**Background**
Growers with small, steep or wet fields cannot bring a tractor sprayer onto them, and spraying by knapsack is slow and exposes the worker. They need an agricultural sprayer quadcopter drone that travels in a van, is made ready at the field's edge, and flies many short sorties a day.

**Goals**
- Carry 15 L of spray liquid and hover for 9 minutes with a full tank.
- Pull at least 1.8 times its take-off weight for a few seconds, for gusts and climbs.
- Spray at least 4 L/min at 3 bar, and be able to spray from half its nozzles.
- Wet a swath of at least 4 m from nozzles 1.5 m above the crop.
- Let one person make it ready, fill it in place and change its battery, all without tools.
- Follow the ground, warn of obstacles ahead, and keep a heading when satellite reception fails.

**Constraints**
- Stowed size: at most 900 x 1000 x 600 mm, standing on its own landing gear.
- Mass: at most 25 kg, empty but with its battery.
- At least 100 mm of clear height under tank and nozzles when it stands, for stubble.
- It survives a landing at twice its take-off weight on one side of the landing gear, and 50 N sideways on a nozzle caught in the crop.
- It takes standard flat fan tips to ISO 8169: flange 15 mm, body 12 mm, flats 10 mm apart.
- It works outdoors in rain, dust, sun and spray mist, and is rinsed with water after use.
- Volume: 1,000 a year.

The designer's answer:

**What 15 litres ask of the rotors**

I allow 22 kg for the empty aircraft with its battery, so it takes off at 37 kg. Each rotor then holds 37 x 9.81 / 4 = 91 N in hover. The folded size limits the blades, and two-blade rotors of 850 mm still stow along the body. I estimate 3,070 rpm and 3.5 N m in hover. Thrust grows with the square of speed, so 4,400 rpm gives 186 N a rotor, or 2.05 times the take-off weight.

A direct-drive outrunner of 100 rpm/V reaches that speed on 51.8 V without a gearbox. It is good for 3.8 N m lasting and 7 N m peak. Full speed asks 3.5 x 2.05 = 7.2 N m, so torque stops it just short of that, at about twice the take-off weight. The lasting margin is only 9 %, on an estimated torque. The load falls as the tank empties, but the windings' heat in hover must be measured before release, and a larger motor chosen if they run too hot.

Hover takes about 5.2 kW. Nine minutes use 780 Wh of the 14S, 20 Ah battery's 1,036 Wh. Full thrust draws about 300 A, which is all that a 15C pack gives, and only for seconds.

**Four arms round one body**

Open, the motors stand 1,710 mm apart on the diagonal. Fixed arms would break the stowed limit, so the arms fold. If both arms on a side folded toward each other, they would overlap: the corners are 442 mm apart and each arm is 562 mm long. One would have to stow above the other. Instead all four fold in the same sense, and each has one side of the body to itself. At 442 mm a pod would foul the next corner's stub; at 562 mm it passes beyond it.

The price is an order of opening. A folded pod lies in the next arm's way, so rear left and front right first swing about halfway out, then the other two open fully, and the first two follow. A nylon fork holds each folded tube.

**Locking the arm without play**

At full thrust the hinge sees 186 N x 0.562 m = 105 N m. A latch beside the hinge could leave that bending on the hinge lug, which is 34 mm high: 3.1 kN on its bushes, with play that grows. I make the joint a tube instead. The frame's stub is a half shell, and a strap on the arm closes it. A sleeve slides over both and screws on by five turns of M45 x 2, and its cone draws the halves together. An unbroken tube of 45 x 35.4 mm would see 105,000 / 5,520 = 19 MPa. The parted one sees more, so it gets a static test and, for its threads' roots, one under repeated load.

The arm is woven carbon tube, 35 x 31 mm. Beyond its inner liner it carries 93.4 N m / 1,619 mm³ = 58 MPa. Aluminium liners keep lock and pod clamp from crushing it.

**Tank in the middle, battery behind**

The same tank slung under the frame would need the frame about 125 mm higher for its ground clearance, and the antennas would then pass 600 mm. So the tank hangs through the frame. Its liquid lies 45 mm ahead of centre and the 6.3 kg battery 120 mm behind: 6.6 against 7.4 N m, nearly in balance when full. The rotors trim the rest as it empties.

The tank is rotomoulded HDPE, 2.5 mm thick, which suits its ribs, grooves and volume. Accurate threads are hard to form that way, so necks are spin-welded on. It rests on four rubber pads, and two acetal catches hold it down. The filler leans 30 degrees toward the right.

**A frame of plates and one extrusion**

Each hinge root is bolted and dowelled between upper and lower decks. Their middles are 50.5 mm apart, so 105 N m becomes 2.1 kN in each. Decks are laser-cut 2.5 mm 6061; rails and cross members share one 6063 section, 48 mm high, with an open channel for cables. At a thousand a year these plates and members need one die and drilling jigs, where a moulded shell would need large tools.

Motor pods and leg sockets are die-cast, since their cups and bosses would waste bar. Hinge roots, arm fittings and sleeves start as extrusions and are machined. Covers are moulded PC-ABS, which lets the aerials see out. Each landing loop is a bent tube of 25 x 1.5 mm.

**Blades that fold and still hold**

A blade of about 90 g pulls an estimated 3.5 kN at 4,400 rpm. Beside its 18 mm bush the 30 x 13 mm eye has 156 mm² left: 22 MPa on average, and perhaps 54 at the bush's edge. Whether carbon-filled nylon bears that isn't shown: moisture, heat and repeated starts weaken it, so its fatigue strength warm and wet must be found and set against the 54 MPa. A hardened 8 mm pin takes the pull in two plates, so no screw carries it. Friction holds the blades stowed, and spinning pulls them straight.

**Getting the spray past the rotors**

A lance under each motor carries two tips, splayed 35 degrees to either side. With 50 degree fans they cover 10 to 60 degrees from the vertical, and the opposite lance fills the gap beneath. The lances stand 0.6 m from the centre line, so from 1.5 m they wet 2 x (0.6 + 1.5 x tan 60°) = 6.4 m.

Eight size 015 tips pass about 0.59 L/min each at 3 bar, 4.7 L/min in all. Two bought diaphragm pumps, 3.5 L/min each, serve front and rear lances separately, so either pair can work alone. Each needs about 12 W of hydraulic power from a 60 W motor. Check valves stop the drip.

**Leads, hoses and clean electronics**

Two 16 mm² leads run from the battery's plug-in socket along the left rail to the power board. Each arm's power pair, data lead and hose cross the hinge in one 14 mm sleeve, which slides about 50 mm into the tube as the arm opens.

Both boards and the radio sit in a gasketed case. Its cable windows pass every plug, and split rubber seals close round the cables afterwards, so an arm comes off with its leads. The flight controller rides on a steel plate: 150 g on four mounts of 1.1 N/mm rings at 27 Hz, well below the blades' 102 Hz.

Radars face ahead and down. Two satellite antennas give heading, with a compass as reserve. Stators and magnet rings, drives, pumps, sensors, battery and hose fittings are bought; the motors' carriers, bells and shafts are turned.

**Building and servicing it**

Rails and roots are set on the bottom decks by dowels. Cage, sensors and top decks follow, then landing gear and boards. Arms arrive complete with pod and lance. Next come rear cover, tank, seals, case and hood, and last the rotors and battery. For service the tank lifts out once hoses, leads and catches are undone; unscrewing the strainer shuts its outlet.

**Against the brief**

- 15 L: missed on sloping ground, and unsure even when it stands level; the tank has 15.3 L of room but runs over at an estimated 15.1 L, so it can spill on a slope, and the moulding's tolerance can use up the rest. Its roof and filler must rise, by an amount to be worked out for that tolerance and the steepest ground it is filled on, and a 15 L mark must guard against overloading; 70 mm of stowed height are free, but the antennas' view past the higher tank is to be checked.
- 9 minutes' hover: 75 % of the battery by estimate; to be tested.
- Thrust of 1.8: about 2.0 calculated, at the motors' peak torque; to be tested.
- 4 L/min at 3 bar, and half the nozzles: 4.7 L/min calculated, and separate pumps; flow to be tested.
- 4 m swath: 6.4 m by geometry; its evenness is to be tested.
- Work without tools: met by hand-turned sleeves, screw cap and latched battery. For one person, the lift of 22 kg from the van must still be checked against handling limits.
- Ground, obstacles, heading: sensors fitted; to be tested in flight.
- Stowed size: met, about 792 x 890 x 530 mm over lenses, blades and cap strap, of 900 x 1000 x 600 mm.
- 25 kg: 22 kg estimated; to be weighed.
- 100 mm clear height: met, 116 mm under the tips and 128 mm under the tank's suction tee.
- Hard landing: 363 N a leg on a 69 mm lever gives about 41 MPa in the tube on flat ground. A stone under the middle of the loop could give up to 726 N x 492 mm / 4 / 614 mm³ = 145 MPa; to be drop-tested.
- 50 N on a nozzle: 62 MPa in the lance stem; to be tested.
- ISO 8169 tips: met; the cap's hole, 12.2 mm and 10.2 mm across flats, takes the 12 mm body and 10 mm flats, and its 18 mm bore the 15 mm flange.
- Rain and rinsing: sealed case, mostly coated metal; to be tested. Dust, sun and spray mist: still open; the open motors need sealed bearings, and covers and tank need grades that stand sunlight and crop chemicals.
- 1,000 a year: the chosen processes suit it; capacity is not yet confirmed.

The weak spots are known. Four rotors leave no reserve if one fails. People must stay off the field and a strip round it, its width to be worked out from height and speed. The flight controller is set to hold the aircraft inside the field's edges, which the operator marks before the first sortie; when satellite reception fails, the operator must land it there by sight. If only the battery's own protection guarded the main leads, its failure would leave a short on them burning. So the battery is bought with a main fuse inside, chosen to pass 300 A for seconds. If the operator could only disarm through the flight controller, the rotors might turn on when it hangs. So the hand controller has a guarded stop key, and a lead of its own from the radio switches off the drives' bus on the flight controller's board, past the processor. The drives stop when their commands cease, and the operator then switches off the battery. In glass-filled nylon the blades' estimated flutter limit, 5,000 rpm when warm and wet, would be only 14 % above full speed. They are moulded in carbon-filled nylon, about twice as stiff, which lifts the limit to some 5,000 x √2 = 7,070 rpm. Warm and wet, they must prove limit and eyes in a whirl test.

The model that follows doesn't have the higher tank or its mark yet. These, the strip's width, the whirl test and the points left open above hold up its release.

design.py (build123d, millimetres) builds the pieces and their assembly, and ends with product, the parts list, where each made piece names the folder of its shop programs. Its other words: bodies: what moves as one, the first standing still; joins: how the copies of a body hold; joints: a tree, each at 0 in the pose drawn; stops: copies that meet at the end of a range; cables: drawn only; order: each copy with the way it comes from, and how far; show: about six seconds of the product at work; limbs: a latch, tab or flap that bends as part of its piece; carries: the load of its use; yearly: how many are made in a year; spec: the ratings, loads, sizes and flows of such a product; drives: what moves each axis; tools: tool points with their payload; balances: it walks, flies, swims or balances; tolerances: datums, sizes and fits that matter, by piece. Part 1 of 5:

FILE: design.py
"""Folding four-rotor crop sprayer, 15 L. The nose points to -x, the aircraft's left side is -y; it stands folded."""

import functools
import math

from build123d import *


# ---------------------------------------------------------------- layout
ARM_Z = 342                       # height of the arm axes
FOOT_X, FOOT_Y = 221, 192         # point of each arm's axis beside its hinge pin
PIN_OFFSET = 21                   # the pin stands this far to the folding side
ARM_LENGTH = 562                  # hinge to rotor axis; the open motor diagonal is 1710
# name, corner, heading when open, folded by, hand (+1 turns left seen from above), way of the valve knob, blade headings at +y and -y
ARMS = [("front left", (-1, -1), 225, 128, -1, -45, (181, 176)),
        ("rear left", (1, -1), 315, 126, 1, 45, (182, 177)),
        ("rear right", (1, 1), 45, 128, -1, -45, (-4, 1)),
        ("front right", (-1, 1), 135, 126, 1, 45, (-3, 2))]
CLEAR = {3: 3.4, 4: 4.5, 5: 5.5}  # clearance holes
DOWEL_D, DOWEL_L, DOWEL_HOLE, DOWEL_SLOT = 4, 8, 4.1, 5.5   # of each pair of dowels one lies in a hole and one in a slot
CLINCH = {3: 4.2, 4: 5.4}         # holes of self-clinching nuts and standoffs

# ---------------------------------------------------------------- frame
FRAME_H, DECK_T = 48, 2.5
FRAME_LOW, FRAME_TOP = ARM_Z - FRAME_H / 2, ARM_Z + FRAME_H / 2
DECK_LOW, DECK_TOP = FRAME_LOW - DECK_T, FRAME_TOP + DECK_T
RAIL_Y, CROSS_X = 176, 209        # outer faces
RAIL_HALF, CROSS_HALF = 160, 136  # half lengths at the outer face; the ends are mitred
RAIL_W, RAIL_BOX, RAIL_FLANGE, RAIL_WALL = 24, 12, 4, 2   # a closed box, and an open channel for cables
RAIL_RIB, RAIL_GROOVES = 5, (-13, 11)
RAIL_SCREW_IN = 6
RAIL_SCREWS_X, CROSS_SCREWS_Y = (106, 126, 146), (45, 100, 122)
SOCKET_NOTCH = (12.5, 31, 4)      # for the back of the battery's socket, in cross member and deck: from the outer face, half width, corner
MEMBER_DOWEL_IN, RAIL_DOWELS_X, CROSS_DOWEL_Y = 17, (103, 136), 72
DECK_CORNER = [(222, 169), (198, 193), (171, 192), (150, RAIL_Y)]
TOP_DECK_STEP, BOTTOM_DECK_STEP = [(CROSS_X, 150)], [(CROSS_X, 133), (221, 145)]
FRONT_DECK_X, FRONT_DECK_LEG, FRONT_DECK_NOSE = 139, 97, 241
REAR_DECK_X = 52.5
CABLE_WINDOW = (-165, 104, 36, 28)                         # x, y, length, width
# the seal that closes it is split along both rows of cables, so that these pass the window with their plugs on; x, y and diameter of each
SIGNAL_ROW, POWER_ROW, ENTRY_LIP, ENTRY_TIGHT = 98, 106, 1.3, 0.7
ENTRIES = {"front plus": (-178.5, POWER_ROW, 4.2), "front minus": (-172.7, POWER_ROW, 4.2), "rear plus": (-166.9, POWER_ROW, 4.2), "rear minus": (-161.1, POWER_ROW, 4.2), "battery": (-153.5, POWER_ROW, 7.5),
           "antenna": (-179.5, SIGNAL_ROW, 2.5), "tail": (-175, SIGNAL_ROW, 2.5), "nose": (-170.2, SIGNAL_ROW, 3), "front bus": (-165.4, SIGNAL_ROW, 2.5), "rear bus": (-160.8, SIGNAL_ROW, 2.5),
           "unit": (-156, SIGNAL_ROW, 3), "spare": (-151, SIGNAL_ROW, 3)}
SENSOR_WINDOW = (-166, 42, 28, 16)
WINDOW_CORNER, ANTENNA_HOLE = 7, (128, 140, 12)            # x, y, diameter
RISER_HOLE = (66, 139, 12)                                 # for the leads of level sensor and height radar
PADS_X, PAD_D, PAD_H = (-85, 5), 20, 8                     # rubber pads under the tank
BUMPER_L, BUMPER_T, BUMPER_LEG = 250, 2.5, 4               # rubber trim along the decks' edges; it stops the tank fore and aft
CATCH_SCREWS_X, CATCH_L, CATCH_T, CATCH_TIP = (-61, -29), 50, 5, 144.5   # under each side rail, it reaches into the tank's groove

# ---------------------------------------------------------------- hinge, lock and arm
TUBE_D, TUBE_BORE, TUBE_FROM, TUBE_TO = 35, 31, 6, ARM_LENGTH - 44
STUB_D, STUB_PITCH, STUB_END, STUB_THREAD_FROM, STUB_FILLET = 45, 2, 52, 29, 2   # thread M45x2; it runs out on a plain shank, with no relief
CONE_TIP_D, CONE_ANGLE = 39, 20   # the sleeve's cone draws half shell and strap edge to edge, into a closed tube
ROOT_BACK, ROOT_BORE, ROOT_SEAT, ROOT_PAD, ROOT_STRIP, ROOT_CHAMFER = -78, 33, 35.4, 15, 21.5, 0.7
EAR_FROM, EAR_TO, EAR_OUT, EAR_GAP, EAR_CORNER, EAR_LEAD = -12, 8, 29, 36.2, 5.5, 1
ROOT_SCREWS = [(x, y) for x in (-24, -71) for y in (-9, 9)]
ROOT_DOWELS = [(x, 0) for x, _ in ROOT_SCREWS[::2]]
PIN_D, PIN_L, PIN_THREAD, PIN_HEAD = 6, 50, (5, 9.5), (10, 4.5)   # shoulder screw ISO 7379
BUSH_D, BUSH_L, BUSH_FLANGE = 8, 8, (12, 1)
HEAD_D, HEAD_FROM, LUG_OUT, LUG_H = 33.6, -7, 28.5, 34
STRAP_D, STRAP_BORE, STRAP_FROM, STRAP_CORNER = 42.6, 35.1, 13, 5
LINER_D, LINER_BORE, LINER_TO, LINER_HOLE, LINER_CHAMFER = 30.8, 27, 60, 4.1, 0.7   # leaves a glue line of 0.1 in the tube
RIVETS_X, RIVET_D, RIVET_TURN = (14, 27, 40), 4, 25
STRAP_DOWELS_X = (20.5, 33.5)     # through strap, tube and liner, reamed in the jig that sets the pod's dowel square to the hinge
# hose and leads cross the hinge in a braided sleeve; a grip holds it in the root, and it slides in a flared guide in the arm's mouth
LOOM_D, LOOM_GRIP, LOOM_GUIDE = 14, (-48, -36), (23, 12, 1.5)   # the grip from and to; the guide's bore, length and flange
POD_DOWEL_X = TUBE_TO - (RIVETS_X[0] - HEAD_FROM)         # meets the first hole of the outer liner
SLEEVE_D, SLEEVE_L, SLEEVE_AT, SLEEVE_SHOULDER, SLEEVE_BORE = 51, 60, 54, 42, 35.3
SLEEVE_MOUTH_D, SLEEVE_END_D, SLEEVE_GROOVE = 48.5, 46.5, (38.4, 50, 52.8)
SLEEVE_PILOT, SLEEVE_THREAD, SLEEVE_RELIEF = 45.2, (23, 33), 36.8   # it slides over the stub and locks in five turns
FLUTES, FLUTE_R, FLUTE_DEEP = 16, 3, 1.2
HOSE_EXIT, HOSE_HOLE = ARM_LENGTH - 185, 14
CLIP_REACH, CLIP_W, CLIP_BORE, CLIP_JAW, CLIP_MOUTH = 94.3, 16, 35.4, 4.2, 63   # each jaw gives 1.7 at 70 N; the arm needs 30 N or more at the pod to come out
CLIP_BASE, CLIP_SCREW = (40, 4, 24), 14

# ---------------------------------------------------------------- pod and motor, about the rotor axis at the height of the arm
POD_D, POD_WALL, POD_LOW, POD_TOP, POD_PART = 86, 2.6, -17, 15.7, -0.5
POD_FLOOR, POD_PAD_LOW, POD_SEAT, POD_DRAFT = -14, -19.5, 12, 1.5
POD_SCREW_R, CHIMNEY_D, CHIMNEY_BORE, CHIMNEY_ROOF = 34.5, 13, 8.4, 8
SADDLE_FROM, SADDLE_WALL, SADDLE_HALF, SADDLE_T = -88, 3.2, 29, 6.5
CAP_FROM, CAP_TO, CAP_T, CAP_GAP = -88, -46, 4, 0.5
CLAMP_SCREWS = [(x, y) for x in (-79, -57) for y in (-24.5, 24.5)]
LUG_GAP, LUG_GAP_AT = 10, (-68, 26.5)          # between the two lugs on each side of the clamp: width, and the centre of its round end
POD_CABLE_HOLE, POD_DRAIN = 25, (0, 31, 2.5)   # the drive's XT90 plug passes it
LENS_W, LENS_H, LENS_Z, LENS_OUT, LENS_WALL, WINDOW_W, WINDOW_H = 45, 14, 1, 4, 2, 37, 7
LENS_RIM = (2.5, 1.8)                          # width and height of the bezel round it
CARRIER_Z, CARRIER_T, CARRIER_SPIGOT, TOWER_D, TOWER_TOP = 16, 3, 79.6, 30, 45     # inside of the motor
BEARING_BORE, BEARING_D, BEARING_W = 12, 24, 6                                    # bearing 6901
BEARING_SEAT, SLIDING_SEAT = 23.99, 24.02                                         # the lower ring is pressed in (M7) and takes the thrust, the upper one slides (G7)
WAVE_WASHER, WAVE_ROOM = (20, 23.6, 1.3), 1                                       # bore, outside, height; it loads both bearings with about 50 N
STATOR_D, STATOR_Z, STATOR_H, STATOR_SLOTS = 77, 23, 20, 36
CARRIER_RECESS, STATOR_SEAT, TOWER_BORE = 60, 34, 21
PHASE_HOLE = (-23.4, 0, 10)                                                       # x, y, diameter
RING_Z, RING_BORE, MAGNET_BORE, POLES = (20, 47), 82, 78, 40
BELL_RIM, BELL_TOP, BELL_FLAT = 52.5, 54, 60
BELL_SPIGOT, BELL_SPIGOT_D = 43.3, 82.08                                          # unbroken; its land is pressed into the magnet ring and centres it
BELL_BOND_D, BELL_LAND = 81.9, (45.2, 45.5)                                       # below the land's lead-in, a line of heat-resistant epoxy takes the torque
BELL_SKIRT, BELL_HUB, BELL_BOSS = 39.2, 24, 15                                    # radii of the room over the coils, and the boss across
VENTS, VENT_LOW, VENT_TOP, VENT_D, VENT_AXIS = 18, 48, 50.5, 13, 44.6             # each vent is part of a disc about this radius
SHAFT_HEAD, SHAFT_WASHER_T = (16, 3), 3
HUB_SCREWS, HUB_SINK = [(x, y) for x in (-18, 18) for y in (-7, 7)], (8, 2.3)   # sunk, so that the blades swing over them
PIVOT_R, CLAMP_END_D, CLAMP_BAR_W, CLAMP_LOBE_X = 34.5, 25, 15, 18
CLAMP_LOW_T, CLAMP_GAP, CLAMP_TOP_T, POST_X, POST_D, POST_TAP = 5, 15, 3, 12.5, 7, 7
CLAMP_POSTS_Z = BELL_TOP + CLAMP_LOW_T + CLAMP_GAP
# a blade pulls 1.7 kN in hover and 3.5 kN at 4400 rpm; that is 26 and 54 MPa at the edge of its bush, and 110 and 227 MPa in its pin
EYE_D, EYE_H, PIVOT_D, EYE_BUSH_D = 30, 13, 8, 18   # the bush is moulded in
PIVOT_HEAD, PIVOT_SLOT = (10, 1.5), (16, 10.1, 1.6)   # the pin's hexagon, and the slot under the clamp that keeps it from turning
PIVOT_PRESS, PIVOT_PLAY, PIVOT_TAP = 0.03, 0.02, 10.5   # pressed into the clamp, and a close fit in the top plate
PIVOT_CAP, PIVOT_SCREW_L = (5.3, 15, 1.2), 10           # the washer that the screw seats on the pin's end
SHANK = (9, 32, 9, 1.4)                   # the eye runs out into the blade: flat to, end, and half width and thickness there
COLLAR, COLLAR_T = [(2, 12), (16, 18), (19, 18), (28, 11)], 4   # the flare behind the eye, half of it
# y, start and end of the slots that core the shank from below, to a level floor
SHANK_SLOTS, SHANK_SLOT_W, SHANK_SLOT_FLOOR = [(8.4, 7, 36), (2.8, 11, 38), (-2.8, 11, 35), (-8.4, 7, 24)], 2, 1
LOWER_WASHER_T, UPPER_WASHER_T = 0.5, 0.8
DISC_SPRING = (8.2, 18, 0.5, 1.1)         # DIN 2093: bore, outside, thickness, free height; fitted at 0.7 it presses with 250 N
BLADE_Z = CLAMP_POSTS_Z - CLAMP_GAP + LOWER_WASHER_T + EYE_H / 2
# from the pivot: station, leading edge, trailing edge, pitch angle, thickness; the rotor is 850 across, and warm and wet it is free of flutter to an estimated 7070 rpm
BLADE_ROWS = [(5, 12, -12, 0, 10), (18, 14, -17, 1, 9), (38, 16.5, -22, 11, 6), (65, 23, -31, 16, 5.6), (95, 31, -39, 17, 5.6),
              (130, 34, -39, 15, 5.4), (170, 31, -34, 12.5, 5.1), (215, 27, -27, 10.5, 4.5), (260, 23, -21, 8.5, 3.9),
              (305, 20, -16, 7, 3.2), (348, 16, -11, 6, 2.5), (390, 11, -7, 5, 1.9)]
BLADE_EDGE, BLADE_CAMBER = 1, 0.045

# ---------------------------------------------------------------- spray lance, about its stem
LANCE_OUT, LANCE_FLANGE, LANCE_SCREW_R = 12, (36, 4), 13.5
LANCE_SOCKET_D, LANCE_SOCKET_LOW, STEM_D, STEM_WALL, STEM_Z = 18.4, -70, 14, 1, (-139, -26)
VALVE_TOP, VALVE_Z, VALVE_LOW, TWIN_Z, TWIN_SPLAY = -122, -154, -176, -184, 35
SPRAY_CAP_AT, SPRAY_CAP_D, SPRAY_CAP_L, SPRAY_CAP_COLLAR, SPRAY_CAP_NOSE, NECK_D, NECK_L = 22, 26, 20, 10.5, 21.6, 18, 32
VALVE_D, VALVE_PITCH = 16, 1.5
NECK_LUG = (3.5, 11.2, 5)                              # the bayonet's two lugs: diameter, reach, and place from the cap's mouth
BAYONET, BAYONET_DETENT = (-6.5, 4, 7.5), 0.3          # a quarter turn takes each lug up a ramp, over a detent and to a stop: the ledge from and to, and its window's roof
TIP_D, TIP_FLANGE_D, TIP_FLANGE, TIP_FLATS = 12, 15, 3, 10   # spray tip to ISO 8169
# the cap keys each tip by its flats, with the fan across the line of flight; a fan of 50 degrees covers 10 to 60 from the vertical, and misses its twin
PUSH_IN = 16.5                                         # of hoses and stems in their push-fit sockets, ISO 14743
TIP_GASKET, TIP_GASKET_SET = 3, 2.4                    # free and squeezed; it is the bayonet's spring, about 130 N
HOSE_D, SUCTION_D = 8, 10

# ---------------------------------------------------------------- landing gear
LEG_D, LEG_WALL, LEG_BEND, LEG_LEAN, LEG_ON_ROOT = 25, 1.5, 60, 15.4, -48
SOCKET_D, SOCKET_L, SOCKET_BORE, SOCKET_T, SOCKET_FLOOR, LEG_BOLT_AT = 32, 56, 25.2, 4, 7, 42
SOCKET_SCREWS = [(x, y) for x in (-8, 8) for y in (-26, 26)]

# ---------------------------------------------------------------- covers
COVER_WALL, COVER_LOW = 2.5, 372
HOOD_BACK, HOOD_HALF, HOOD_CHIN_Z, HOOD_NOSE_R = -139, 115, 323, 19
HOOD_NOSE = (-258, 403)                     # centre of the nose's round
HOOD_SLOPE, HOOD_CHIN, HOOD_APRON = 16.5, 40, 20   # top against the level, chin and apron against the upright
HOOD_CHIN_L = 50
HOOD_CHEEK = (37, 57, -16)                  # way in which the section runs on into each cheek
HOOD_SIDE, HOOD_SIDE_TAPER = 181, 5
HOOD_CHIN_HALF, HOOD_NOTCH = (146, 160), (-134, -101, 369)
HOOD_SLOT = (-197, 383, 18, 2.5)
HOOD_BOSS_X, HOOD_BOSS_Y, HOOD_BOSS_Z, BOSS_D, BOSS_PILOT = -260, 103.5, (396, 410), 8.2, 3.3
BRACKET_T, BRACKET_W, BRACKET_BEND, BRACKET_SCREW_X = 2, 22, 2, -221.5
BRACKET_LINE = [(-211, DECK_TOP + 1), (-236, DECK_TOP + 1), (HOOD_BOSS_X + 1, 387), (HOOD_BOSS_X + 1, 416)]   # middle of the strip
# faces of the half at +y, each a point and its outward normal
REAR_FACES = [((72, 0, 372), (-1, 0, 0.03)), ((0, 193, 372), (0, 1, 0.03)), ((172, 193, 372), (0.12, 1, 0.03)), ((72, 0, 441), (0.04, 0, 1)),
              ((200, 0, 436), (0.45, 0, 1)), ((240, 0, 417), (1, 0, 0.12)), ((72, 146, 441), (0.03, 0.65, 1)), ((175, 192, 409), (0.44, 0.87, 1))]
REAR_EDGE_R = 4
WELL = ((186, 118, 20), (212, 130, 34))     # rear wall, half width and corner radius at the floor and at the top
BAY = ((218, 53, 6), (225, 64, 14))         # the same for the bay of the battery's plug
WELL_TOP, LEDGE_IN = 445, 103
COVER_SCREWS = [(x, y) for x in (85, 155) for y in (-110, 110)]
REAR_SLOT, REAR_NOTCH = (114, 378, 33, 2.5), (145, 154, 3)   # the notch in the lower edge: from, to, height
ANTENNA_AT, ANTENNA_Z, ANTENNA_D, ANTENNA_H = (190, 154), 433, 24, 43
# the sealed case over both boards and the radio
CASE_OUTLINE = [(-141, 123), (-187, 123), (-194, 90), (-220, 90), (-239, 50)]   # half of it, outside the wall's foot
CASE_WALL, CASE_CORNER, CASE_DRAFT, CASE_TOP, CASE_BROW = 2, 6, 1.5, 430, (-203, 25)   # the roof falls forward from x, at an angle
CASE_FLANGE, CASE_FLANGE_T, CASE_SEAL, CASE_SEAL_SET = 2, 3, 3, 2               # the foam is squeezed from 3 to 2, when the feet stand on the deck
CASE_SCREWS, CASE_VENT = [(x, side * y) for x, y in ((-232.5, 80), (-150, 129.5)) for side in (-1, 1)], (-180, 0, 4)

# ---------------------------------------------------------------- tank
TANK_WALL, TANK_R, TANK_SEAT, TANK_TOP, TANK_FLOOR = 2.5, 9, FRAME_TOP + PAD_H - 0.4, 470, 208
TANK_FRONT, TANK_REAR, TANK_HALF = -135.5, 49, 150   # of the part that hangs through the frame
TANK_UPPER = [((-136, 0, 0), (-1, 0, 0)), ((TANK_REAR, 0, 0), (1, 0, 0)), ((0, 0, TANK_SEAT), (0, 0, -1)), ((0, 0, TANK_TOP), (0, 0, 1)), ((0, 196, 0), (0, 1, 0)),
              ((-88, 0, TANK_TOP), (-0.27, 0, 1)), ((-5, 0, TANK_TOP), (0.55, 0, 1)), ((0, 108, TANK_TOP), (0, 0.58, 1)),
              ((-88, 108, TANK_TOP), (-0.27, 0.53, 1)), ((-136, 172, 0), (-1, 0.7, 0)), ((TANK_REAR, 178, 0), (1, 1, 0))]
TANK_LOWER = [((TANK_FRONT, 0, 0), (-1, 0, 0)), ((TANK_REAR, 0, 0), (1, 0, 0)), ((0, 0, TANK_FLOOR), (0, 0, -1)), ((0, 0, 400), (0, 0, 1)), ((0, TANK_HALF, 0), (0, 1, 0)),
              ((TANK_FRONT, 130, 0), (-1, 1, 0))]
OUTLET_AT = (-116, 0, 182)
OUTLET_D, OUTLET_PITCH, OUTLET_L, OUTLET_BORE = 32, 1.5, 14, 22   # the neck that the filter screws onto
SUMP_AT, SUMP_SLOPE, BELLY_FRONT, BELLY_STEP = (-100, 0, 166), 2, -40, 6
SUMP_DOWN = (math.tan(math.radians(SUMP_SLOPE)), 0, -1)
TANK_SUMP = [((-133, 0, 0), (-1, 0, 0)), ((TANK_REAR - 2, 0, 0), (1, 0, 0)), ((0, 0, 240), (0, 0, 1)), (SUMP_AT, SUMP_DOWN), ((0, 84, TANK_FLOOR), (0, 1, -0.55)), (OUTLET_AT, (-1, 0, -1))]
TANK_BELLY = [((BELLY_FRONT, 0, 0), (-1, 0, 0)), ((TANK_REAR, 0, 0), (1, 0, 0)), ((0, 0, 240), (0, 0, 1)), ((*SUMP_AT[:2], SUMP_AT[2] + BELLY_STEP), SUMP_DOWN),
              ((0, TANK_HALF, 0), (0, 1, 0))]   # behind the pumps
FINGER_NOTCH = (31, 180, TANK_SEAT + 13, 10)   # in each side's lower edge: length, back, roof, corner
TANK_GROOVE = (CATCH_TIP - 1, FRAME_LOW - CATCH_T - 1, FRAME_LOW + 5, 3)   # floor, lower and upper flank, corner; for the catches
TANK_BEADS = [((-53, 235), (-72, 208)), ((-89, 235), (-103, 215))]         # in the front face, (y, z)
# two upright ribs in the rear wall and a level one in the front wall; full and warm, neither wall bulges more than 2.6 at a deck
TANK_RIB, REAR_RIBS_Y, REAR_RIB_TOP, FRONT_RIB_Z = (17, 10, 15, 4), (-48, 48), 415, 338   # depth, width at floor and mouth, corner
FILLER_AT, FILLER_TILT = (-41, 187, 494), 30
FILLER_D, FILLER_PITCH, FILLER_MOUTH, FILLER_RIM, FILLER_STEP, FILLER_BASE_D = 108, 4, 100, -7, -39, 114
FILLER_BORE, CAP_THREAD, NECK_THREAD_END, SCREEN_SEAT = 92, 15.5, -35, (95.6, 1.5)   # the cap shuts in three turns
NECK_PILOT, NECK_LEAD_IN = (103, -12.5), 1   # diameter and lower end; it squares the cap before the thread bites
CAP_SEAL, CAP_GROOVE = (93, 106, 5.5), (4, 8.5)   # foam ring, squeezed to 4 by 90 N, and the groove that keeps it in the cap, from the top
CAP_D, CAP_H, CAP_WALL, CAP_RIBS = 112.6, 25, 3, 12
VENT_AT, TANK_PORT_D, VENT_CAP, VENT_SCALLOPS = (-63, -53), 26, (64, 24), (6, 40, 2.3)   # the cap's scallops: number, radius, depth
BREATHER_D, BREATHER_PITCH, BREATHER_H = 55, 1.5, 16
LEVEL_X = 15
PUMP_Y, PUMP_Z, PUMP_FRONT, PUMP_SEAT = 113, TANK_FLOOR - 25, -126, TANK_FLOOR - 2
PUMP_SCREWS, INSERT_D = [(x, y) for x in (-84, -50) for y in (-23.5, 23.5)], 7

# ---------------------------------------------------------------- battery, boards and sensors
BATTERY_X, BATTERY_HALF, BATTERY_Z = (60, 180), 98, (176, 402)
BATTERY_PLAY, WINDOW_PLAY = 1.5, 1                              # in the cage, and that much more to each side in the decks' windows
BATTERY_PAD, BATTERY_PAD_SET = (18, 16, 10), 7                  # four foam pads lift the battery against its latch with about 100 N, its weight included
CAGE_FLOOR = BATTERY_Z[0] - BATTERY_PAD_SET
CHANNEL_W, GUIDE_PLAY, GUIDE_T, GUIDE_Z = 46, 0.8, 9.5, (186, 364)   # the channel in each side of the battery runs on a guide
GUIDE_LEAD, GUIDE_SCREWS_Z = (4, 14), (196, 300)
GUIDE_WINDOWS = [(208, 288), (312, 344)]
CAGE_T, CAGE_BEND, CAGE_OUT, CAGE_X = 2, 2.5, 126, (59, 181)
CAGE_SCREWS = [(x, y) for x in (74, 166) for y in (-117, 117)]
CAGE_WINDOW = (36, 84, 26)                                      # width, height, offset from the middle
SOCKET_X, SOCKET_TOP, BATTERY_HEAD, HEAD_REAR = (180.5, 205), 381, 383, 216   # the battery can be pushed 2 past its latched place
SOCKET_BACK, CONTACT_LOW = (196, 30, 358), 364.5                # the socket's closed, potted back: rear, half width, underside; and where the contacts end in it
POLE_D, POLE_L, CONTACT_D, FUNNEL = 8, 14, 10.5, 1.5
KEEPER, LATCH_W, LATCH_T, LATCH_PLAY = (3, 3.5), 22, 2.5, 0.3   # reach and height of the ledge that the latch hooks under
LEAD_CLIPS, LEAD_CLIP_DROP = [(x, y) for x in (135, 165) for y in (-110, 110)], 9   # keep the leads out of the battery's way
CROSSING_CLIPS = [(-148, y) for y in (30, -30)]                 # carry the minus lead under the front deck to the plus lead's side, clear of the tank
BATTERY_LEADS, BATTERY_LEAD_D = [(188.5, y) for y in (-22, 0, 22)], 7.5   # plus, data, minus
BATTERY_POLES = BATTERY_LEADS[::2]
BOARD_T, BOARD_CORNER = 1.6, 3
POWER_AT, POWER_SIZE, POWER_HOLES = (-181, 0, FRAME_TOP + 10), (70, 172), [(x, y) for x in (-30, 30) for y in (-81, 0, 81)]
FLIGHT_SIZE, FLIGHT_HOLES = (56, 72), [(x, y) for x in (-23, 23) for y in (-31, 31)]
# with its steel plate the flight controller weighs 150 g; on four gel mounts of 1.1 N/mm it rings at 27 Hz, and a tenth of the blades' beat reaches it
DAMPER_D, DAMPER_H, DAMPER_END, WEIGHT_T, WEIGHT_GAP = 7, 17, 5.5, 4, 1
SOCKET_PITCH, SOCKET_ROW = 9.6, 12                              # the flight controller's sockets
MOTOR_PLUGS = [(-13, -72), (11, -72), (11, 72), (-13, 72)]      # on the power board, in the order of the arms
PLUG_PIN, PLUG_PIN_D, PLUG_SIZE = 5.45, 5, (21.5, 10.5, 28)     # XT90 plugs
POST_PINS, POST_PIN_D, POST_SIDE = (-3.81, -1.27, 1.27, 3.81), 1.5, 10   # sixteen-pin press-fit terminals M5
BATTERY_POSTS, POST_PITCH, PUMP_SOCKET, AUX_SOCKET = [(26, -50), (26, 50)], 12.7, (-28, -58), (-28, 45.5)   # two terminals to a pole
NOSE_X, NOSE_T, NOSE_BEND = -214, 2, 2
RADAR_Y, RADAR_Z, RADAR_SIZE = 44, 274, (22, 96, 58)
RADAR_SCREWS = [(y, z) for y in (-52, 52) for z in (-3, 29)]
CAMERA_Y, CAMERA_Z, CAMERA_SIZE, CAMERA_SCREWS = -68, 277, (24, 62, 36), (-9, 12)
COMPASS_SIZE, COMPASS_AT = (20, 20, 7), (31, 28)                # under the hood's left cheek, where the leads' field is weak: aft and out from its corner
METER_X, TEE_Z = (-174, -153), 339
PUMP_BOX_AT, BOX_EARS = (-164, -86), 29                         # pump controller; the height radar hangs under the cage, where it sees the crop


# ================================================================ sketch helpers
def flat(points, plane=Plane.XY):
    """A face inside a polygon."""
    return plane * Face(Wire.make_polygon([(u, v, 0) for u, v in points]))


def half_section(points):
    """A face through (radius, z), to revolve about Z."""
    return flat(points, Plane.XZ)


def rod(d, a, b, d_end=None):
    """A cylinder or cone from a to b."""
    way = Vector(b) - Vector(a)
    plane = Plane(a, z_dir=way)
    return Solid.make_cone(d / 2, d_end / 2, way.length, plane) if d_end else Solid.make_cylinder(d / 2, way.length, plane)


def capsule(d, a, b):
    """A rod with round ends."""
    r, way = d / 2, Vector(b) - Vector(a)
    profile = Face(Wire([Edge.make_tangent_arc((0, 0, -r), (1, 0, 0), (r, 0, 0)), Edge.make_line((r, 0, 0), (r, 0, way.length)),
                         Edge.make_tangent_arc((r, 0, way.length), (0, 0, 1), (0, 0, way.length + r)), Edge.make_line((0, 0, way.length + r), (0, 0, -r))]))
    return Plane(a, x_dir=(-1, 0, 0), z_dir=way) * Solid.revolve(profile, 360, Axis.Z)


def block(x, y, z):
    """A box between pairs of coordinates."""
    return Solid.make_box(x[1] - x[0], y[1] - y[0], z[1] - z[0], Plane((x[0], y[0], z[0])))


def both(points):
    """An outline from its half at +y."""
    return [*points, *[(x, -y) for x, y in reversed(points)]]


def polar(r, degrees):
    return r * math.cos(math.radians(degrees)), r * math.sin(math.radians(degrees))


def tan(degrees):
    return math.tan(math.radians(degrees))


def faceted(faces, radius, wall=0):
    """A convex body, symmetric in y, inside its faces and with round edges; with wall, the room in it."""
    solid = block((-400, 400), (-400, 400), (0, 700))
    for (x, y, z), (a, b, c) in faces:
        for side in (1, -1) if b else (1,):
            normal = Vector(a, side * b, c).normalized()
            solid = solid.split(Plane(Vector(x, side * y, z) - normal * radius, z_dir=normal), keep=Keep.BOTTOM)
    return solid.offset_3d([], radius - wall, kind=Kind.ARC)


def rounded(x, y, radius, z):
    """A level rectangle with round corners."""
    face = flat([(x[0], y[0]), (x[1], y[0]), (x[1], y[1]), (x[0], y[1])], Plane.XY.offset(z))
    return face.fillet_2d(radius, face.vertices())


def obround(w, h, plane):
    """A slot, w overall and h high."""
    a, r = (w - h) / 2, h / 2
    return plane * Face(Wire([Edge.make_line((-a, -r), (a, -r)), Edge.make_three_point_arc((a, -r), (a + r, 0), (a, r)),
                              Edge.make_line((a, r), (-a, r)), Edge.make_three_point_arc((-a, r), (-a - r, 0), (-a, -r))]))


# ================================================================ places
ALONG_X, OVER = Rot(0, 90, 0), Rot(180, 0, 0)
ROOTS = [Pos(sx * FOOT_X, sy * FOOT_Y, ARM_Z) * Rot(0, 0, heading) for _, (sx, sy), heading, *_ in ARMS]
FOLDED = [root * Pos(0, PIN_OFFSET) * Rot(0, 0, arm[3]) * Pos(0, -PIN_OFFSET) for root, arm in zip(ROOTS, ARMS)]
PODS = [arm * Pos(ARM_LENGTH, 0) for arm in FOLDED]
ROTORS = [Pos(pod.position) * Rot(0, 0, 90) for pod in PODS]
PIVOTS = [rotor * Pos(side * PIVOT_R, 0) for rotor in ROTORS for side in (1, -1)]
BLADES = [Pos(PIVOTS[2 * i + k].position) * Pos(0, 0, BLADE_Z) * Rot(0, 0, arm[6][k]) for i, arm in enumerate(ARMS) for k in (0, 1)]
LANCES = [pod * Pos(LANCE_OUT, 0) for pod in PODS]
VALVES = [lance * Rot(0, 0, arm[5]) for lance, arm in zip(LANCES, ARMS)]
OUTLETS = [valve * Pos(0, 0, TWIN_Z) * Rot(180 + side * TWIN_SPLAY, 0, 0) for valve in VALVES for side in (1, -1)]
MEMBERS = [Pos(0, -RAIL_Y, ARM_Z), Pos(CROSS_X, 0, ARM_Z) * Rot(0, 0, 90), Pos(0, RAIL_Y, ARM_Z) * Rot(0, 0, 180), Pos(-CROSS_X, 0, ARM_Z) * Rot(0, 0, -90)]
SOCKET_SEATS = [root * Pos(LEG_ON_ROOT, 0, DECK_LOW - ARM_Z) for root in ROOTS]
SOCKETS = [seat * Rot(0, -LEG_LEAN, 0) for seat in SOCKET_SEATS]
FILLER = Pos(FILLER_AT) * Rot(-FILLER_TILT, 0, 0)
OUTLET = Pos(OUTLET_AT) * Rot(0, -135, 0)
LEVEL = Pos(LEVEL_X, 0, SUMP_AT[2] + (LEVEL_X - SUMP_AT[0]) * tan(SUMP_SLOPE)) * Rot(0, 180 - SUMP_SLOPE, 0)
PUMPS = [Pos(0, side * PUMP_Y, 0) for side in (-1, 1)]
POWER = Pos(POWER_AT)
WEIGHT = POWER * Pos(0, 0, BOARD_T + DAMPER_H)
FLIGHT = WEIGHT * Pos(0, 0, WEIGHT_T + WEIGHT_GAP)


def at(place, x=0, y=0, z=0):
    """A point of a place, in the product's frame."""
    return (place * Pos(x, y, z)).position


def clip_station(i):
    """Where along its member the folded arm passes at the clip's reach."""
    a, b = (at(MEMBERS[i].inverse() * FOLDED[i], s) for s in (0, ARM_LENGTH))
    return round(a.X + (b.X - a.X) * (-CLIP_REACH - a.Y) / (b.Y - a.Y), 1)


CLIPS = [member * Pos(clip_station(i), 0) * Rot(0, 0, 180) for i, member in enumerate(MEMBERS)]


def plan(places, points, end):
    """(x, y) of those points of the places that lie in the front (-1) or rear (+1) half."""
    return [(round(p.X, 2), round(p.Y, 2)) for place in places for x, y in points if (p := at(place, x, y)).X * end > 0]


def member_screws(stations):
    return [(side * s, RAIL_SCREW_IN) for s in stations for side in (-1, 1)]


def mirrored(place):
    """(x, y) on the left and on the right."""
    return [(place[0], side * place[1]) for side in (-1, 1)]


BRACKET_SCREWS = mirrored((BRACKET_SCREW_X, HOOD_BOSS_Y))
METER_SCREWS = mirrored((sum(METER_X) / 2, 22))
UNIT_SCREWS = [(PUMP_BOX_AT[0], PUMP_BOX_AT[1] + ear) for ear in (-BOX_EARS, BOX_EARS)] + METER_SCREWS
BATTERY_MID = sum(BATTERY_X) / 2
HEIGHT_SCREWS = mirrored((BATTERY_MID, BOX_EARS))
RAIL_DOWELS = [(side * x, MEMBER_DOWEL_IN) for side in (-1, 1) for x in RAIL_DOWELS_X]
CROSS_DOWELS = [(side * CROSS_DOWEL_Y, MEMBER_DOWEL_IN) for side in (-1, 1)]
CATCH_HOLES = member_screws(CATCH_SCREWS_X)   # at both ends, so that one rail serves both sides


def frame_screws(end):
    return plan(MEMBERS[0::2], member_screws(RAIL_SCREWS_X), end) + plan(MEMBERS[1::2], member_screws(CROSS_SCREWS_Y), end)


# ================================================================ frame
def member_section():
    """Outline and void of the frame's extrusion, in (y, z); the outer face is y = 0."""
    h, inside = FRAME_H / 2, FRAME_H / 2 - RAIL_FLANGE
    grooves = [p for z in reversed(RAIL_GROOVES) for p in ((0, z + 1.5), (0.7, z + 1), (0.7, z - 1), (0, z - 1.5))]
    outline = [(0, -h), (RAIL_W, -h), (RAIL_W, -inside), (RAIL_BOX, -inside), (RAIL_BOX, inside), (RAIL_W, inside), (RAIL_W, h), (0, h), *grooves]
    web = RAIL_BOX - 1.6
    void = [(RAIL_WALL, -inside), (web, -inside), (web, inside), (RAIL_WALL, inside), (RAIL_WALL, 7), (RAIL_RIB, 4), (RAIL_RIB, -4), (RAIL_WALL, -7)]
    return outline, void


def frame_member(half, stations, clip, below, notched=False):
    """below: the holes in the lower flange alone, for dowels and catches."""
    outline, void = member_section()
    with BuildPart() as part:
        extrude(flat(outline, Plane.YZ), half, both=True)
        extrude(flat(void, Plane.YZ), half, both=True, mode=Mode.SUBTRACT)
        extrude(flat([(-half - 1, -1), (half + 1, -1), (half - 30, 30), (30 - half, 30)]), FRAME_H, both=True, mode=Mode.INTERSECT)
        add([rod(4, (x, y, -FRAME_H), (x, y, -18)) for x, y in member_screws(stations) + below], mode=Mode.SUBTRACT)
        add([rod(4, (x, y, 18), (x, y, FRAME_H)) for x, y in member_screws(stations)], mode=Mode.SUBTRACT)
        add([rod(4, (clip + s, -1, 0), (clip + s, 8, 0)) for s in (-CLIP_SCREW, CLIP_SCREW)], mode=Mode.SUBTRACT)
        if notched:
            start, wide, corner = SOCKET_NOTCH
            extrude(rounded((-wide, wide), (start, 2 * RAIL_W), corner, 18), FRAME_H, dir=(0, 0, 1), mode=Mode.SUBTRACT)
    return part.part


def make_side_rail():
    return frame_member(RAIL_HALF, RAIL_SCREWS_X, clip_station(0), RAIL_DOWELS + CATCH_HOLES)


def make_cross_member():
    return frame_member(CROSS_HALF, CROSS_SCREWS_Y, clip_station(1), CROSS_DOWELS, notched=True)


def dowel_pairs(end, top):
    """Where the dowels of roots, rails and cross member enter a deck, in pairs"""
    points = plan(ROOTS, ROOT_DOWELS[:1], end) if top else plan(ROOTS, ROOT_DOWELS, end) + plan(MEMBERS[0::2], RAIL_DOWELS, end) + plan(MEMBERS[1::2], CROSS_DOWELS, end)
    return list(zip(points[::2], points[1::2]))


def deck_holes(end, top):
    """A deck's cut holes and its reamed seats for nuts and standoffs, each (x, y, diameter)"""
    cut = [(*p, CLEAR[5]) for p in plan(ROOTS, ROOT_SCREWS, end)] + [(*p, CLEAR[4]) for p in frame_screws(end)] + [(*p, DOWEL_HOLE) for p, _ in dowel_pairs(end, top)]
    seats = [] if top else [(*p, CLINCH[4]) for p in plan(SOCKET_SEATS, SOCKET_SCREWS, end)]
    if end < 0 and top:
        cut += [(*p, CLEAR[4]) for p in BRACKET_SCREWS]
        seats += [(POWER_AT[0] + x, y, CLINCH[3]) for x, y in POWER_HOLES] + [(*p, CLINCH[3]) for p in CASE_SCREWS]
    if end < 0 and not top:
        cut += [(x, 0, 12) for x in METER_X]
        seats += [(*p, CLINCH[3]) for p in UNIT_SCREWS]
    if end > 0 and top:
        cut += [(*p, ANTENNA_HOLE[2]) for p in mirrored(ANTENNA_HOLE)]
        seats += [(*p, CLINCH[4]) for p in COVER_SCREWS]
    if end > 0 and not top:
        cut += [(*p, CLEAR[4]) for p in CAGE_SCREWS] + [(*p, RISER_HOLE[2]) for p in mirrored(RISER_HOLE)]
    return cut, seats


def deck_sketch(end, top):
    """Outline and windows of a deck"""
    inner, corner = RAIL_Y - RAIL_W, (TOP_DECK_STEP if top else BOTTOM_DECK_STEP) + DECK_CORNER
    if end > 0:
        half = [*corner, (REAR_DECK_X, RAIL_Y)]
    else:
        nose = [(FRONT_DECK_NOSE, 110), (CROSS_X, 134)] if top else []
        half = [(-x, y) for x, y in (*nose, *corner, (FRONT_DECK_LEG, RAIL_Y), (FRONT_DECK_LEG, inner), (118, inner), (FRONT_DECK_X, inner - 21))]
    with BuildSketch() as sketch:
        add(flat(both(half)))
        fillet(sketch.vertices(), 4)
        for (a, b), (x, y) in dowel_pairs(end, top):
            with Locations((x, y)):
                SlotOverall(DOWEL_SLOT, DOWEL_HOLE, rotation=math.degrees(math.atan2(y - b, x - a)), mode=Mode.SUBTRACT)
        if end > 0:
            with Locations((BATTERY_MID, 0)):
                RectangleRounded(BATTERY_X[1] - BATTERY_X[0] + 2 * BATTERY_PLAY, 2 * (BATTERY_HALF + BATTERY_PLAY + WINDOW_PLAY), 4, mode=Mode.SUBTRACT)
            if top:
                start, wide, radius = SOCKET_NOTCH
                add(rounded((BATTERY_MID, CROSS_X - start), (-wide, wide), radius, 0), mode=Mode.SUBTRACT)
        else:
            x, y, length, width = CABLE_WINDOW if top else SENSOR_WINDOW
            with Locations((x, y), (x, -y)):
                RectangleRounded(length, width, WINDOW_CORNER, mode=Mode.SUBTRACT)
    return sketch.sketch


def deck(end, top):
    cut, seats = deck_holes(end, top)
    with BuildPart() as part:
        extrude(deck_sketch(end, top), DECK_T, dir=(0, 0, 1))
        add([rod(d, (x, y, 0), (x, y, DECK_T)) for x, y, d in cut + seats], mode=Mode.SUBTRACT)
    return part.part


def make_front_top_deck():
    return deck(-1, True)


def make_front_bottom_deck():
    return deck(-1, False)


def make_rear_top_deck():
    return deck(1, True)


def make_rear_bottom_deck():
    return deck(1, False)


def entry_seal(start, end):
    """The strip of the cables' seal between two rows, about the window's middle; a groove round the three takes the deck's edge"""
    x0, y0, length, width = CABLE_WINDOW
    shape = lambda more, z: rounded((-length / 2 - more, length / 2 + more), (-width / 2 - more, width / 2 + more), WINDOW_CORNER + more, z)
    with BuildPart() as part:
        extrude(shape(ENTRY_TIGHT, 0), DECK_T)
        for z in (-ENTRY_LIP, DECK_T):
            extrude(shape(ENTRY_LIP, z), ENTRY_LIP)
        add([rod(d, (x - x0, y - y0, -ENTRY_LIP), (x - x0, y - y0, DECK_T + ENTRY_LIP)) for x, y, d in ENTRIES.values()], mode=Mode.SUBTRACT)
        add(block((-length, length), (start - y0, end - y0), (-DECK_T, 2 * DECK_T)), mode=Mode.INTERSECT)
    return part.part


def make_inner_entry_seal():
    return entry_seal(0, SIGNAL_ROW)


def make_middle_entry_seal():
    return entry_seal(SIGNAL_ROW, POWER_ROW)


def make_outer_entry_seal():
    return entry_seal(POWER_ROW, RAIL_Y)


def catch_outline():
    """About the rail's outer face, like the rail."""
    middle = sum(CATCH_SCREWS_X) / 2
    with BuildSketch() as sketch:
        add(rounded((middle - CATCH_L / 2, middle + CATCH_L / 2), (0, RAIL_Y - CATCH_TIP), 4, 0))
        with Locations(*[(x, RAIL_SCREW_IN) for x in CATCH_SCREWS_X]):
            Circle(CLEAR[4] / 2, mode=Mode.SUBTRACT)
    return sketch.sketch


def make_tank_catch():
    """Keeps the tank down on its pads and off the rails"""
    with BuildPart() as part:
        extrude(catch_outline(), CATCH_T, dir=(0, 0, 1))
    return part.part


# ================================================================ hinge and lock
def on_cone(d):
    """Where along the arm the lock's cone has this diameter."""
    return STUB_END - (d - CONE_TIP_D) / 2 / tan(CONE_ANGLE)


def in_sleeve(d):
    """The same, from the mouth of the locked sleeve."""
    return on_cone(d) - STUB_END + SLEEVE_SHOULDER


ROOT_DOWEL_HOLES = [*[(x, y, -1) for x, y in ROOT_DOWELS], (*ROOT_DOWELS[0], 1)]   # two below and one above


def root_section():
    """The hinge root's extrusion, in (y, z): a tube with a screw pad and an ear strip above and below."""
    gap, top = EAR_GAP / 2, FRAME_H / 2
    with BuildSketch() as sketch:
        add(flat([(0, gap), (EAR_OUT - EAR_LEAD, gap), (EAR_OUT, gap + EAR_LEAD), (EAR_OUT, top), (0, top)]))
        mirror(about=Plane.XZ)
        Circle(STUB_D / 2 + 0.5)
        Rectangle(2 * ROOT_PAD, FRAME_H)
        Circle(ROOT_BORE / 2, mode=Mode.SUBTRACT)
    return sketch.sketch


def make_hinge_root():
    """A threaded half shell into which the open arm lies, and two ears for the pin."""
    r, seat, gap, top = STUB_D / 2, ROOT_SEAT / 2, EAR_GAP / 2, FRAME_H / 2
    turned_off = flat([(STUB_END, 40), (EAR_TO, 40), (EAR_TO, r), (on_cone(STUB_D), r), (STUB_END, CONE_TIP_D / 2)])
    with BuildPart() as part:
        extrude(Plane.YZ.offset(ROOT_BACK) * root_section(), STUB_END - ROOT_BACK, dir=(1, 0, 0))
        revolve(turned_off.fillet_2d(STUB_FILLET, [turned_off.vertices().sort_by_distance((EAR_TO, r))[0]]), Axis.X, mode=Mode.SUBTRACT)
        add([rod(2 * seat, (EAR_FROM, 0, 0), (STUB_END, 0, 0)), rod(ROOT_BORE, (EAR_FROM - ROOT_CHAMFER, 0, 0), (EAR_FROM, 0, 0), ROOT_BORE + 2 * ROOT_CHAMFER)], mode=Mode.SUBTRACT)
        extrude(rounded((EAR_TO, STUB_END + 10), (0, 40), STUB_FILLET, 0), 30, both=True, mode=Mode.SUBTRACT)
        extrude(rounded((EAR_FROM, STUB_END), (-gap, gap), EAR_CORNER, 0).rotate(Axis.X, 90), 40, dir=(0, 1, 0), mode=Mode.SUBTRACT)
        extrude(flat(both([(EAR_TO - EAR_LEAD, gap), (EAR_TO, gap + EAR_LEAD)]), Plane.XZ.offset(-STUB_FILLET)), 40, dir=(0, 1, 0), mode=Mode.SUBTRACT)
        add([block((ROOT_BACK, EAR_FROM), (ROOT_STRIP, 40), z) for z in ((-top, -gap), (gap, top))], mode=Mode.SUBTRACT)
        add([rod(PIN_D, (0, PIN_OFFSET, -30), (0, PIN_OFFSET, 30)), rod(PIN_D, (0, PIN_OFFSET, top - 0.4), (0, PIN_OFFSET, top), PIN_D + 0.8)], mode=Mode.SUBTRACT)
        add([rod(5, (x, y, -30), (x, y, 30)) for x, y in ROOT_SCREWS], mode=Mode.SUBTRACT)
        add([rod(DOWEL_D, (x, y, 0), (x, y, side * top)) for x, y, side in ROOT_DOWEL_HOLES], mode=Mode.SUBTRACT)
    return part.part


def fitting_section():
    """The arm fitting's extrusion, in (y, z): a ring with the strap and the hinge lug on one side."""
    with BuildSketch() as sketch:
        Circle(STRAP_D / 2 + 0.5)
        Rectangle(2 * LUG_OUT, LUG_H)
        split(bisect_by=Plane.YZ)
        fillet(sketch.vertices().group_by(Axis.X)[-1], 1)
        Circle(HEAD_D / 2)
        Circle(TUBE_BORE / 2 - 1, mode=Mode.SUBTRACT)
    return sketch.sketch


def strap_holes():
    return [rod(DOWEL_D, (x, 0, 0), (x, STRAP_D, 0)) for x in STRAP_DOWELS_X]

def make_arm_fitting():
    """Head with the hinge lug, and the strap that completes the root's half shell."""
    with BuildPart() as part:
        extrude(Plane.YZ.offset(HEAD_FROM) * fitting_section(), STUB_END - HEAD_FROM, dir=(1, 0, 0))
        revolve(flat([(TUBE_FROM, STRAP_D / 2), (on_cone(STRAP_D), STRAP_D / 2), (STUB_END, CONE_TIP_D / 2), (STUB_END, 40), (TUBE_FROM, 40)]), Axis.X, mode=Mode.SUBTRACT)
        add(rod(STRAP_BORE, (TUBE_FROM, 0, 0), (STUB_END, 0, 0)), mode=Mode.SUBTRACT)
        add(rod(TUBE_BORE, (HEAD_FROM, 0, 0), (TUBE_FROM, 0, 0)), mode=Mode.SUBTRACT)
        for side in (1, -1):
            extrude(rounded((-30, STRAP_FROM), sorted((side * LUG_H / 2, side * 40)), STRAP_CORNER, 0).rotate(Axis.X, 90), 40, both=True, mode=Mode.SUBTRACT)
            add(rod(BUSH_D, (0, PIN_OFFSET, side * (LUG_H / 2 - 0.4)), (0, PIN_OFFSET, side * LUG_H / 2), BUSH_D + 0.8), mode=Mode.SUBTRACT)
        add([rod(BUSH_D, (0, PIN_OFFSET, -30), (0, PIN_OFFSET, 30)), *strap_holes()], mode=Mode.SUBTRACT)
    return part.part


def make_arm_liner():
    """Bonded into each end of the tube, so that neither lock nor clamp crushes the carbon; one jig clocks both by their holes."""
    r, bore = LINER_D / 2, LINER_BORE / 2
    with BuildPart() as part:
        revolve(flat([(HEAD_FROM, bore), (LINER_TO - LINER_CHAMFER, bore), (LINER_TO, bore + LINER_CHAMFER), (LINER_TO, r - LINER_CHAMFER), (LINER_TO - LINER_CHAMFER, r), (HEAD_FROM, r)]), Axis.X)
        add([rod(LINER_HOLE, (x, 0, -20), (x, 0, 20)) for x in RIVETS_X], mode=Mode.SUBTRACT)
        add([Rot(-RIVET_TURN, 0, 0) * hole for hole in strap_holes()], mode=Mode.SUBTRACT)
    return part.part


def make_arm_tube():
    with BuildPart() as part:
        add(rod(TUBE_D, (TUBE_FROM, 0, 0), (TUBE_TO, 0, 0)))
        add(rod(TUBE_BORE, (TUBE_FROM, 0, 0), (TUBE_TO, 0, 0)), mode=Mode.SUBTRACT)
        add([Rot(RIVET_TURN, 0, 0) * rod(RIVET_D + 0.2, (x, 0, -20), (x, 0, 20)) for x in RIVETS_X], mode=Mode.SUBTRACT)
        add([rod(DOWEL_D + 0.05, (POD_DOWEL_X, 0, -20), (POD_DOWEL_X, 0, 0)), *strap_holes()], mode=Mode.SUBTRACT)
        extrude(obround(2 * HOSE_HOLE, HOSE_HOLE, Plane((HOSE_EXIT, 0, 0))), -TUBE_D, mode=Mode.SUBTRACT)
    return part.part


def make_grommet():
    """Lines the hose's slot under the arm; the sleeve slides back as far as this."""
    with BuildPart() as part:
        extrude(obround(2 * HOSE_HOLE + 2, HOSE_HOLE + 2, Plane.XY), -TUBE_D)
        add(rod(TUBE_BORE, (-30, 0, 0), (30, 0, 0)), mode=Mode.INTERSECT)
        with BuildPart():
            extrude(obround(2 * HOSE_HOLE + 5, HOSE_HOLE + 5, Plane.XY), -TUBE_D / 2 - 2)
            add(rod(TUBE_D, (-30, 0, 0), (30, 0, 0)), mode=Mode.SUBTRACT)
            extrude(obround(2 * HOSE_HOLE, HOSE_HOLE, Plane.XY), -TUBE_D / 2 - 2)
        add(rod(TUBE_BORE - 2, (-30, 0, 0), (30, 0, 0)), mode=Mode.SUBTRACT)
        extrude(obround(2 * HOSE_HOLE - 2, HOSE_HOLE - 3, Plane.XY), -TUBE_D, mode=Mode.SUBTRACT)
    return part.part


def sleeve_section():
    """The lock sleeve's fluted extrusion."""
    with BuildSketch() as sketch:
        Circle(SLEEVE_D / 2)
        with PolarLocations(SLEEVE_D / 2 + FLUTE_R - FLUTE_DEEP, FLUTES):
            Circle(FLUTE_R, mode=Mode.SUBTRACT)
        Circle(TUBE_D / 2 - 1, mode=Mode.SUBTRACT)
    return sketch.sketch


def make_lock_sleeve():
    r, end, bore, thread = SLEEVE_D / 2, SLEEVE_END_D / 2, SLEEVE_BORE / 2, STUB_D / 2
    (groove, groove_from, groove_to), (thread_from, thread_to), pilot = SLEEVE_GROOVE, SLEEVE_THREAD, SLEEVE_PILOT / 2
    cone = bore + (in_sleeve(SLEEVE_BORE) - SLEEVE_RELIEF) * tan(CONE_ANGLE)
    with BuildPart() as part:
        extrude(sleeve_section(), SLEEVE_L)
        revolve(half_section([(SLEEVE_MOUTH_D / 2, 0), (r + 1, 0), (r + 1, 5)]), Axis.Z, mode=Mode.SUBTRACT)
        revolve(half_section([(end - 2, SLEEVE_L), (end, SLEEVE_L - 2), (r + 1, SLEEVE_L - 12), (r + 1, SLEEVE_L)]), Axis.Z, mode=Mode.SUBTRACT)
        revolve(half_section([(0, 0), (pilot + 0.5, 0), (pilot, 0.5), (pilot, thread_from), (thread, thread_from), (thread, thread_to), (pilot, thread_to), (pilot, SLEEVE_RELIEF), (cone, SLEEVE_RELIEF),
                              (bore, in_sleeve(SLEEVE_BORE)), (bore, groove_from), (groove / 2, groove_from), (groove / 2, groove_to), (bore, groove_to), (bore, SLEEVE_L - 0.5), (bore + 0.5, SLEEVE_L), (0, SLEEVE_L)]), Axis.Z, mode=Mode.SUBTRACT)
    return part.part


def jaw_outline(x, inset):
    """The clip's fork at x, opening toward +y, with flared lips."""
    inner, outer = CLIP_BORE / 2 + inset, CLIP_BORE / 2 + CLIP_JAW - inset / 4
    spot = lambda r, side, on=0: Vector(x, CLIP_REACH + polar(r, CLIP_MOUTH)[0] + on, side * (polar(r, CLIP_MOUTH)[1] + on / 5))
    lip = 13 - inset / 4
    edges = [Edge.make_three_point_arc(spot(r, 1), (x, CLIP_REACH - r, 0), spot(r, -1)) for r in (inner, outer)]
    for side in (1, -1):
        edges += Wire.make_polygon([spot(inner, side), spot(inner, side, lip - inset / 4), spot(outer, side, lip - 2) - Vector(0, 0, side * 0.8), spot(outer, side)], close=False).edges()
    return Face(Wire(edges))


def make_stowage_clip():
    """Snaps over the folded tube. The fork narrows to its middle, as the tube lies askew in it."""
    length, thick, high = CLIP_BASE
    neck = CLIP_REACH - CLIP_BORE / 2 - 1.5
    with BuildPart() as part:
        loft([jaw_outline(0, 0), jaw_outline(CLIP_W / 2, CLIP_W / 2 * tan(10))], ruled=True)
        extrude(flat([(0, -high / 2), (thick, -high / 2), (thick, high / 2), (0, high / 2)], Plane.YZ), length / 2, taper=0.6)
        extrude(flat([(1, -high / 2 + 1), (neck, -high / 2 + 1), (neck, high / 2 - 1), (1, high / 2 - 1)], Plane.YZ), 1.5)
        for side in (1, -1):
            rim = [(1, side * (high / 2 - 3.2)), (neck + 2.5, side * (high / 2 - 3.2)), (neck + 4, side * (high / 2 - 0.2)), (1, side * (high / 2 - 0.2))]
            extrude(flat(rim[::side], Plane.YZ), CLIP_W / 2 - 1.5, taper=1)
        for y in (24, 43, 62):
            extrude(flat([(y - 1, 2 - high / 2), (y + 1, 2 - high / 2), (y + 1, high / 2 - 2), (y - 1, high / 2 - 2)], Plane.YZ), CLIP_W / 2 - 2.5, taper=1)
        extrude(flat([(CLIP_SCREW - 2.3, -2.2), (length / 2, -2.4), (length / 2, 2.4), (CLIP_SCREW - 2.3, 2.2)], Plane.XZ), 10, both=True, mode=Mode.SUBTRACT)
        mirror(about=Plane.YZ)
    return part.part


# ================================================================ pod and motor
POD_SCREW_ANGLES = (45, 135, 225, 315)
POD_SCREWS = [polar(POD_SCREW_R, a) for a in POD_SCREW_ANGLES]
LANCE_SCREWS = [polar(LANCE_SCREW_R, a) for a in (0, 120, 240)]


def pod_window():
    return Solid.extrude(obround(WINDOW_W, WINDOW_H, Plane((32, 0, LENS_Z), x_dir=(0, 1, 0), z_dir=(1, 0, 0))), (40, 0, 0))


def saddle_bore():
    """The tube's bed, with a drafted end."""
    end = TUBE_TO - ARM_LENGTH
    bed = Solid.extrude(flat([(-150, -TUBE_D / 2), (end, -TUBE_D / 2), (end + 0.8, POD_PART), (-150, POD_PART)], Plane.XZ.offset(TUBE_D)), (0, 2 * TUBE_D, 0))
    return bed & rod(TUBE_D, (-150, 0, 0), (0, 0, 0))


def lug_gaps(top, taper=0):
    """What parts the two lugs on each side of the tube's clamp, downward from top."""
    x, y = LUG_GAP_AT
    with BuildPart() as part:
        for side in (-1, 1):
            extrude(obround(2 * LUG_GAP, LUG_GAP, Plane((x, side * (y + LUG_GAP / 2), top), x_dir=(0, 1, 0), z_dir=(0, 0, -1))), SADDLE_T + 1, taper=-taper)
    return part.solids()


@functools.cache
def pod_casting():
    """A cup for the drive, with the lower half of the tube clamp. The motor's screws sit high in four chimneys."""
    r, lean, inside = POD_D / 2, tan(1), POD_D / 2 - POD_WALL
    with BuildPart() as part:
        revolve(half_section([(0, POD_LOW), (r + lean * POD_LOW, POD_LOW), (r, POD_PART), (r - lean * POD_TOP, POD_TOP), (0, POD_TOP)]), Axis.Z)
        fillet(part.edges().sort_by(Axis.Z)[0], 2.5)
        with BuildPart() as saddle:
            add(rod(TUBE_D + 2 * SADDLE_WALL, (SADDLE_FROM, 0, 0), (-30, 0, 0)))
            extrude(flat([(SADDLE_FROM, -SADDLE_HALF), (-28, -SADDLE_HALF), (-28, SADDLE_HALF), (SADDLE_FROM, SADDLE_HALF)][::-1], Plane.XY.offset(POD_PART)), SADDLE_T, taper=2)
            extrude(flat([(SADDLE_FROM, POD_PART), (-28, POD_PART), (-36, -22), (SADDLE_FROM + 0.8, -22)], Plane.XZ), 40, both=True, mode=Mode.INTERSECT)
            add([saddle_bore(), *lug_gaps(POD_PART, 2)], mode=Mode.SUBTRACT)
        add(rod(LANCE_FLANGE[0] + 1, (LANCE_OUT, 0, POD_PAD_LOW), (LANCE_OUT, 0, POD_LOW + 1), LANCE_FLANGE[0] + 2))
        revolve(half_section([(0, POD_FLOOR), (inside - 2.4, POD_FLOOR), (inside - tan(POD_DRAFT) * (POD_TOP - POD_FLOOR), POD_FLOOR + 1.6), (inside, POD_TOP), (0, POD_TOP)]), Axis.Z, mode=Mode.SUBTRACT)
        chimney = Solid.make_loft([obround(d + 20, d, Plane((POD_SCREW_R + 10, 0, z))).outer_wire() for d, z in ((CHIMNEY_D + 1.5, POD_FLOOR - 0.5), (CHIMNEY_D, POD_SEAT))])
        add([Rot(0, 0, a) * (chimney & rod(POD_D - 3, (0, 0, POD_LOW), (0, 0, POD_TOP))) for a in POD_SCREW_ANGLES])
        add([rod(CHIMNEY_BORE + 1.7, (x, y, POD_LOW - 1), (x, y, CHIMNEY_ROOF), CHIMNEY_BORE) for x, y in POD_SCREWS], mode=Mode.SUBTRACT)
    return part.part


def make_motor_pod():
    with BuildPart() as part:
        add(pod_casting())
        add(pod_window(), mode=Mode.SUBTRACT)
        add(rod(POD_CABLE_HOLE, (-50, 0, 0), (-36, 0, 0)), mode=Mode.SUBTRACT)
        add([rod(CLEAR[4], (x, y, 0), (x, y, POD_SEAT)) for x, y in POD_SCREWS], mode=Mode.SUBTRACT)
        add([rod(4, (x, y, -12), (x, y, 0)) for x, y in CLAMP_SCREWS], mode=Mode.SUBTRACT)
        add([rod(3, (LANCE_OUT + x, y, POD_PAD_LOW), (LANCE_OUT + x, y, POD_FLOOR)) for x, y in LANCE_SCREWS], mode=Mode.SUBTRACT)
        add(rod(DOWEL_D, (POD_DOWEL_X - ARM_LENGTH, 0, -TUBE_D), (POD_DOWEL_X - ARM_LENGTH, 0, 0)), mode=Mode.SUBTRACT)
        add(rod(POD_DRAIN[2], (*POD_DRAIN[:2], POD_LOW), (*POD_DRAIN[:2], POD_FLOOR)), mode=Mode.SUBTRACT)
    return part.part
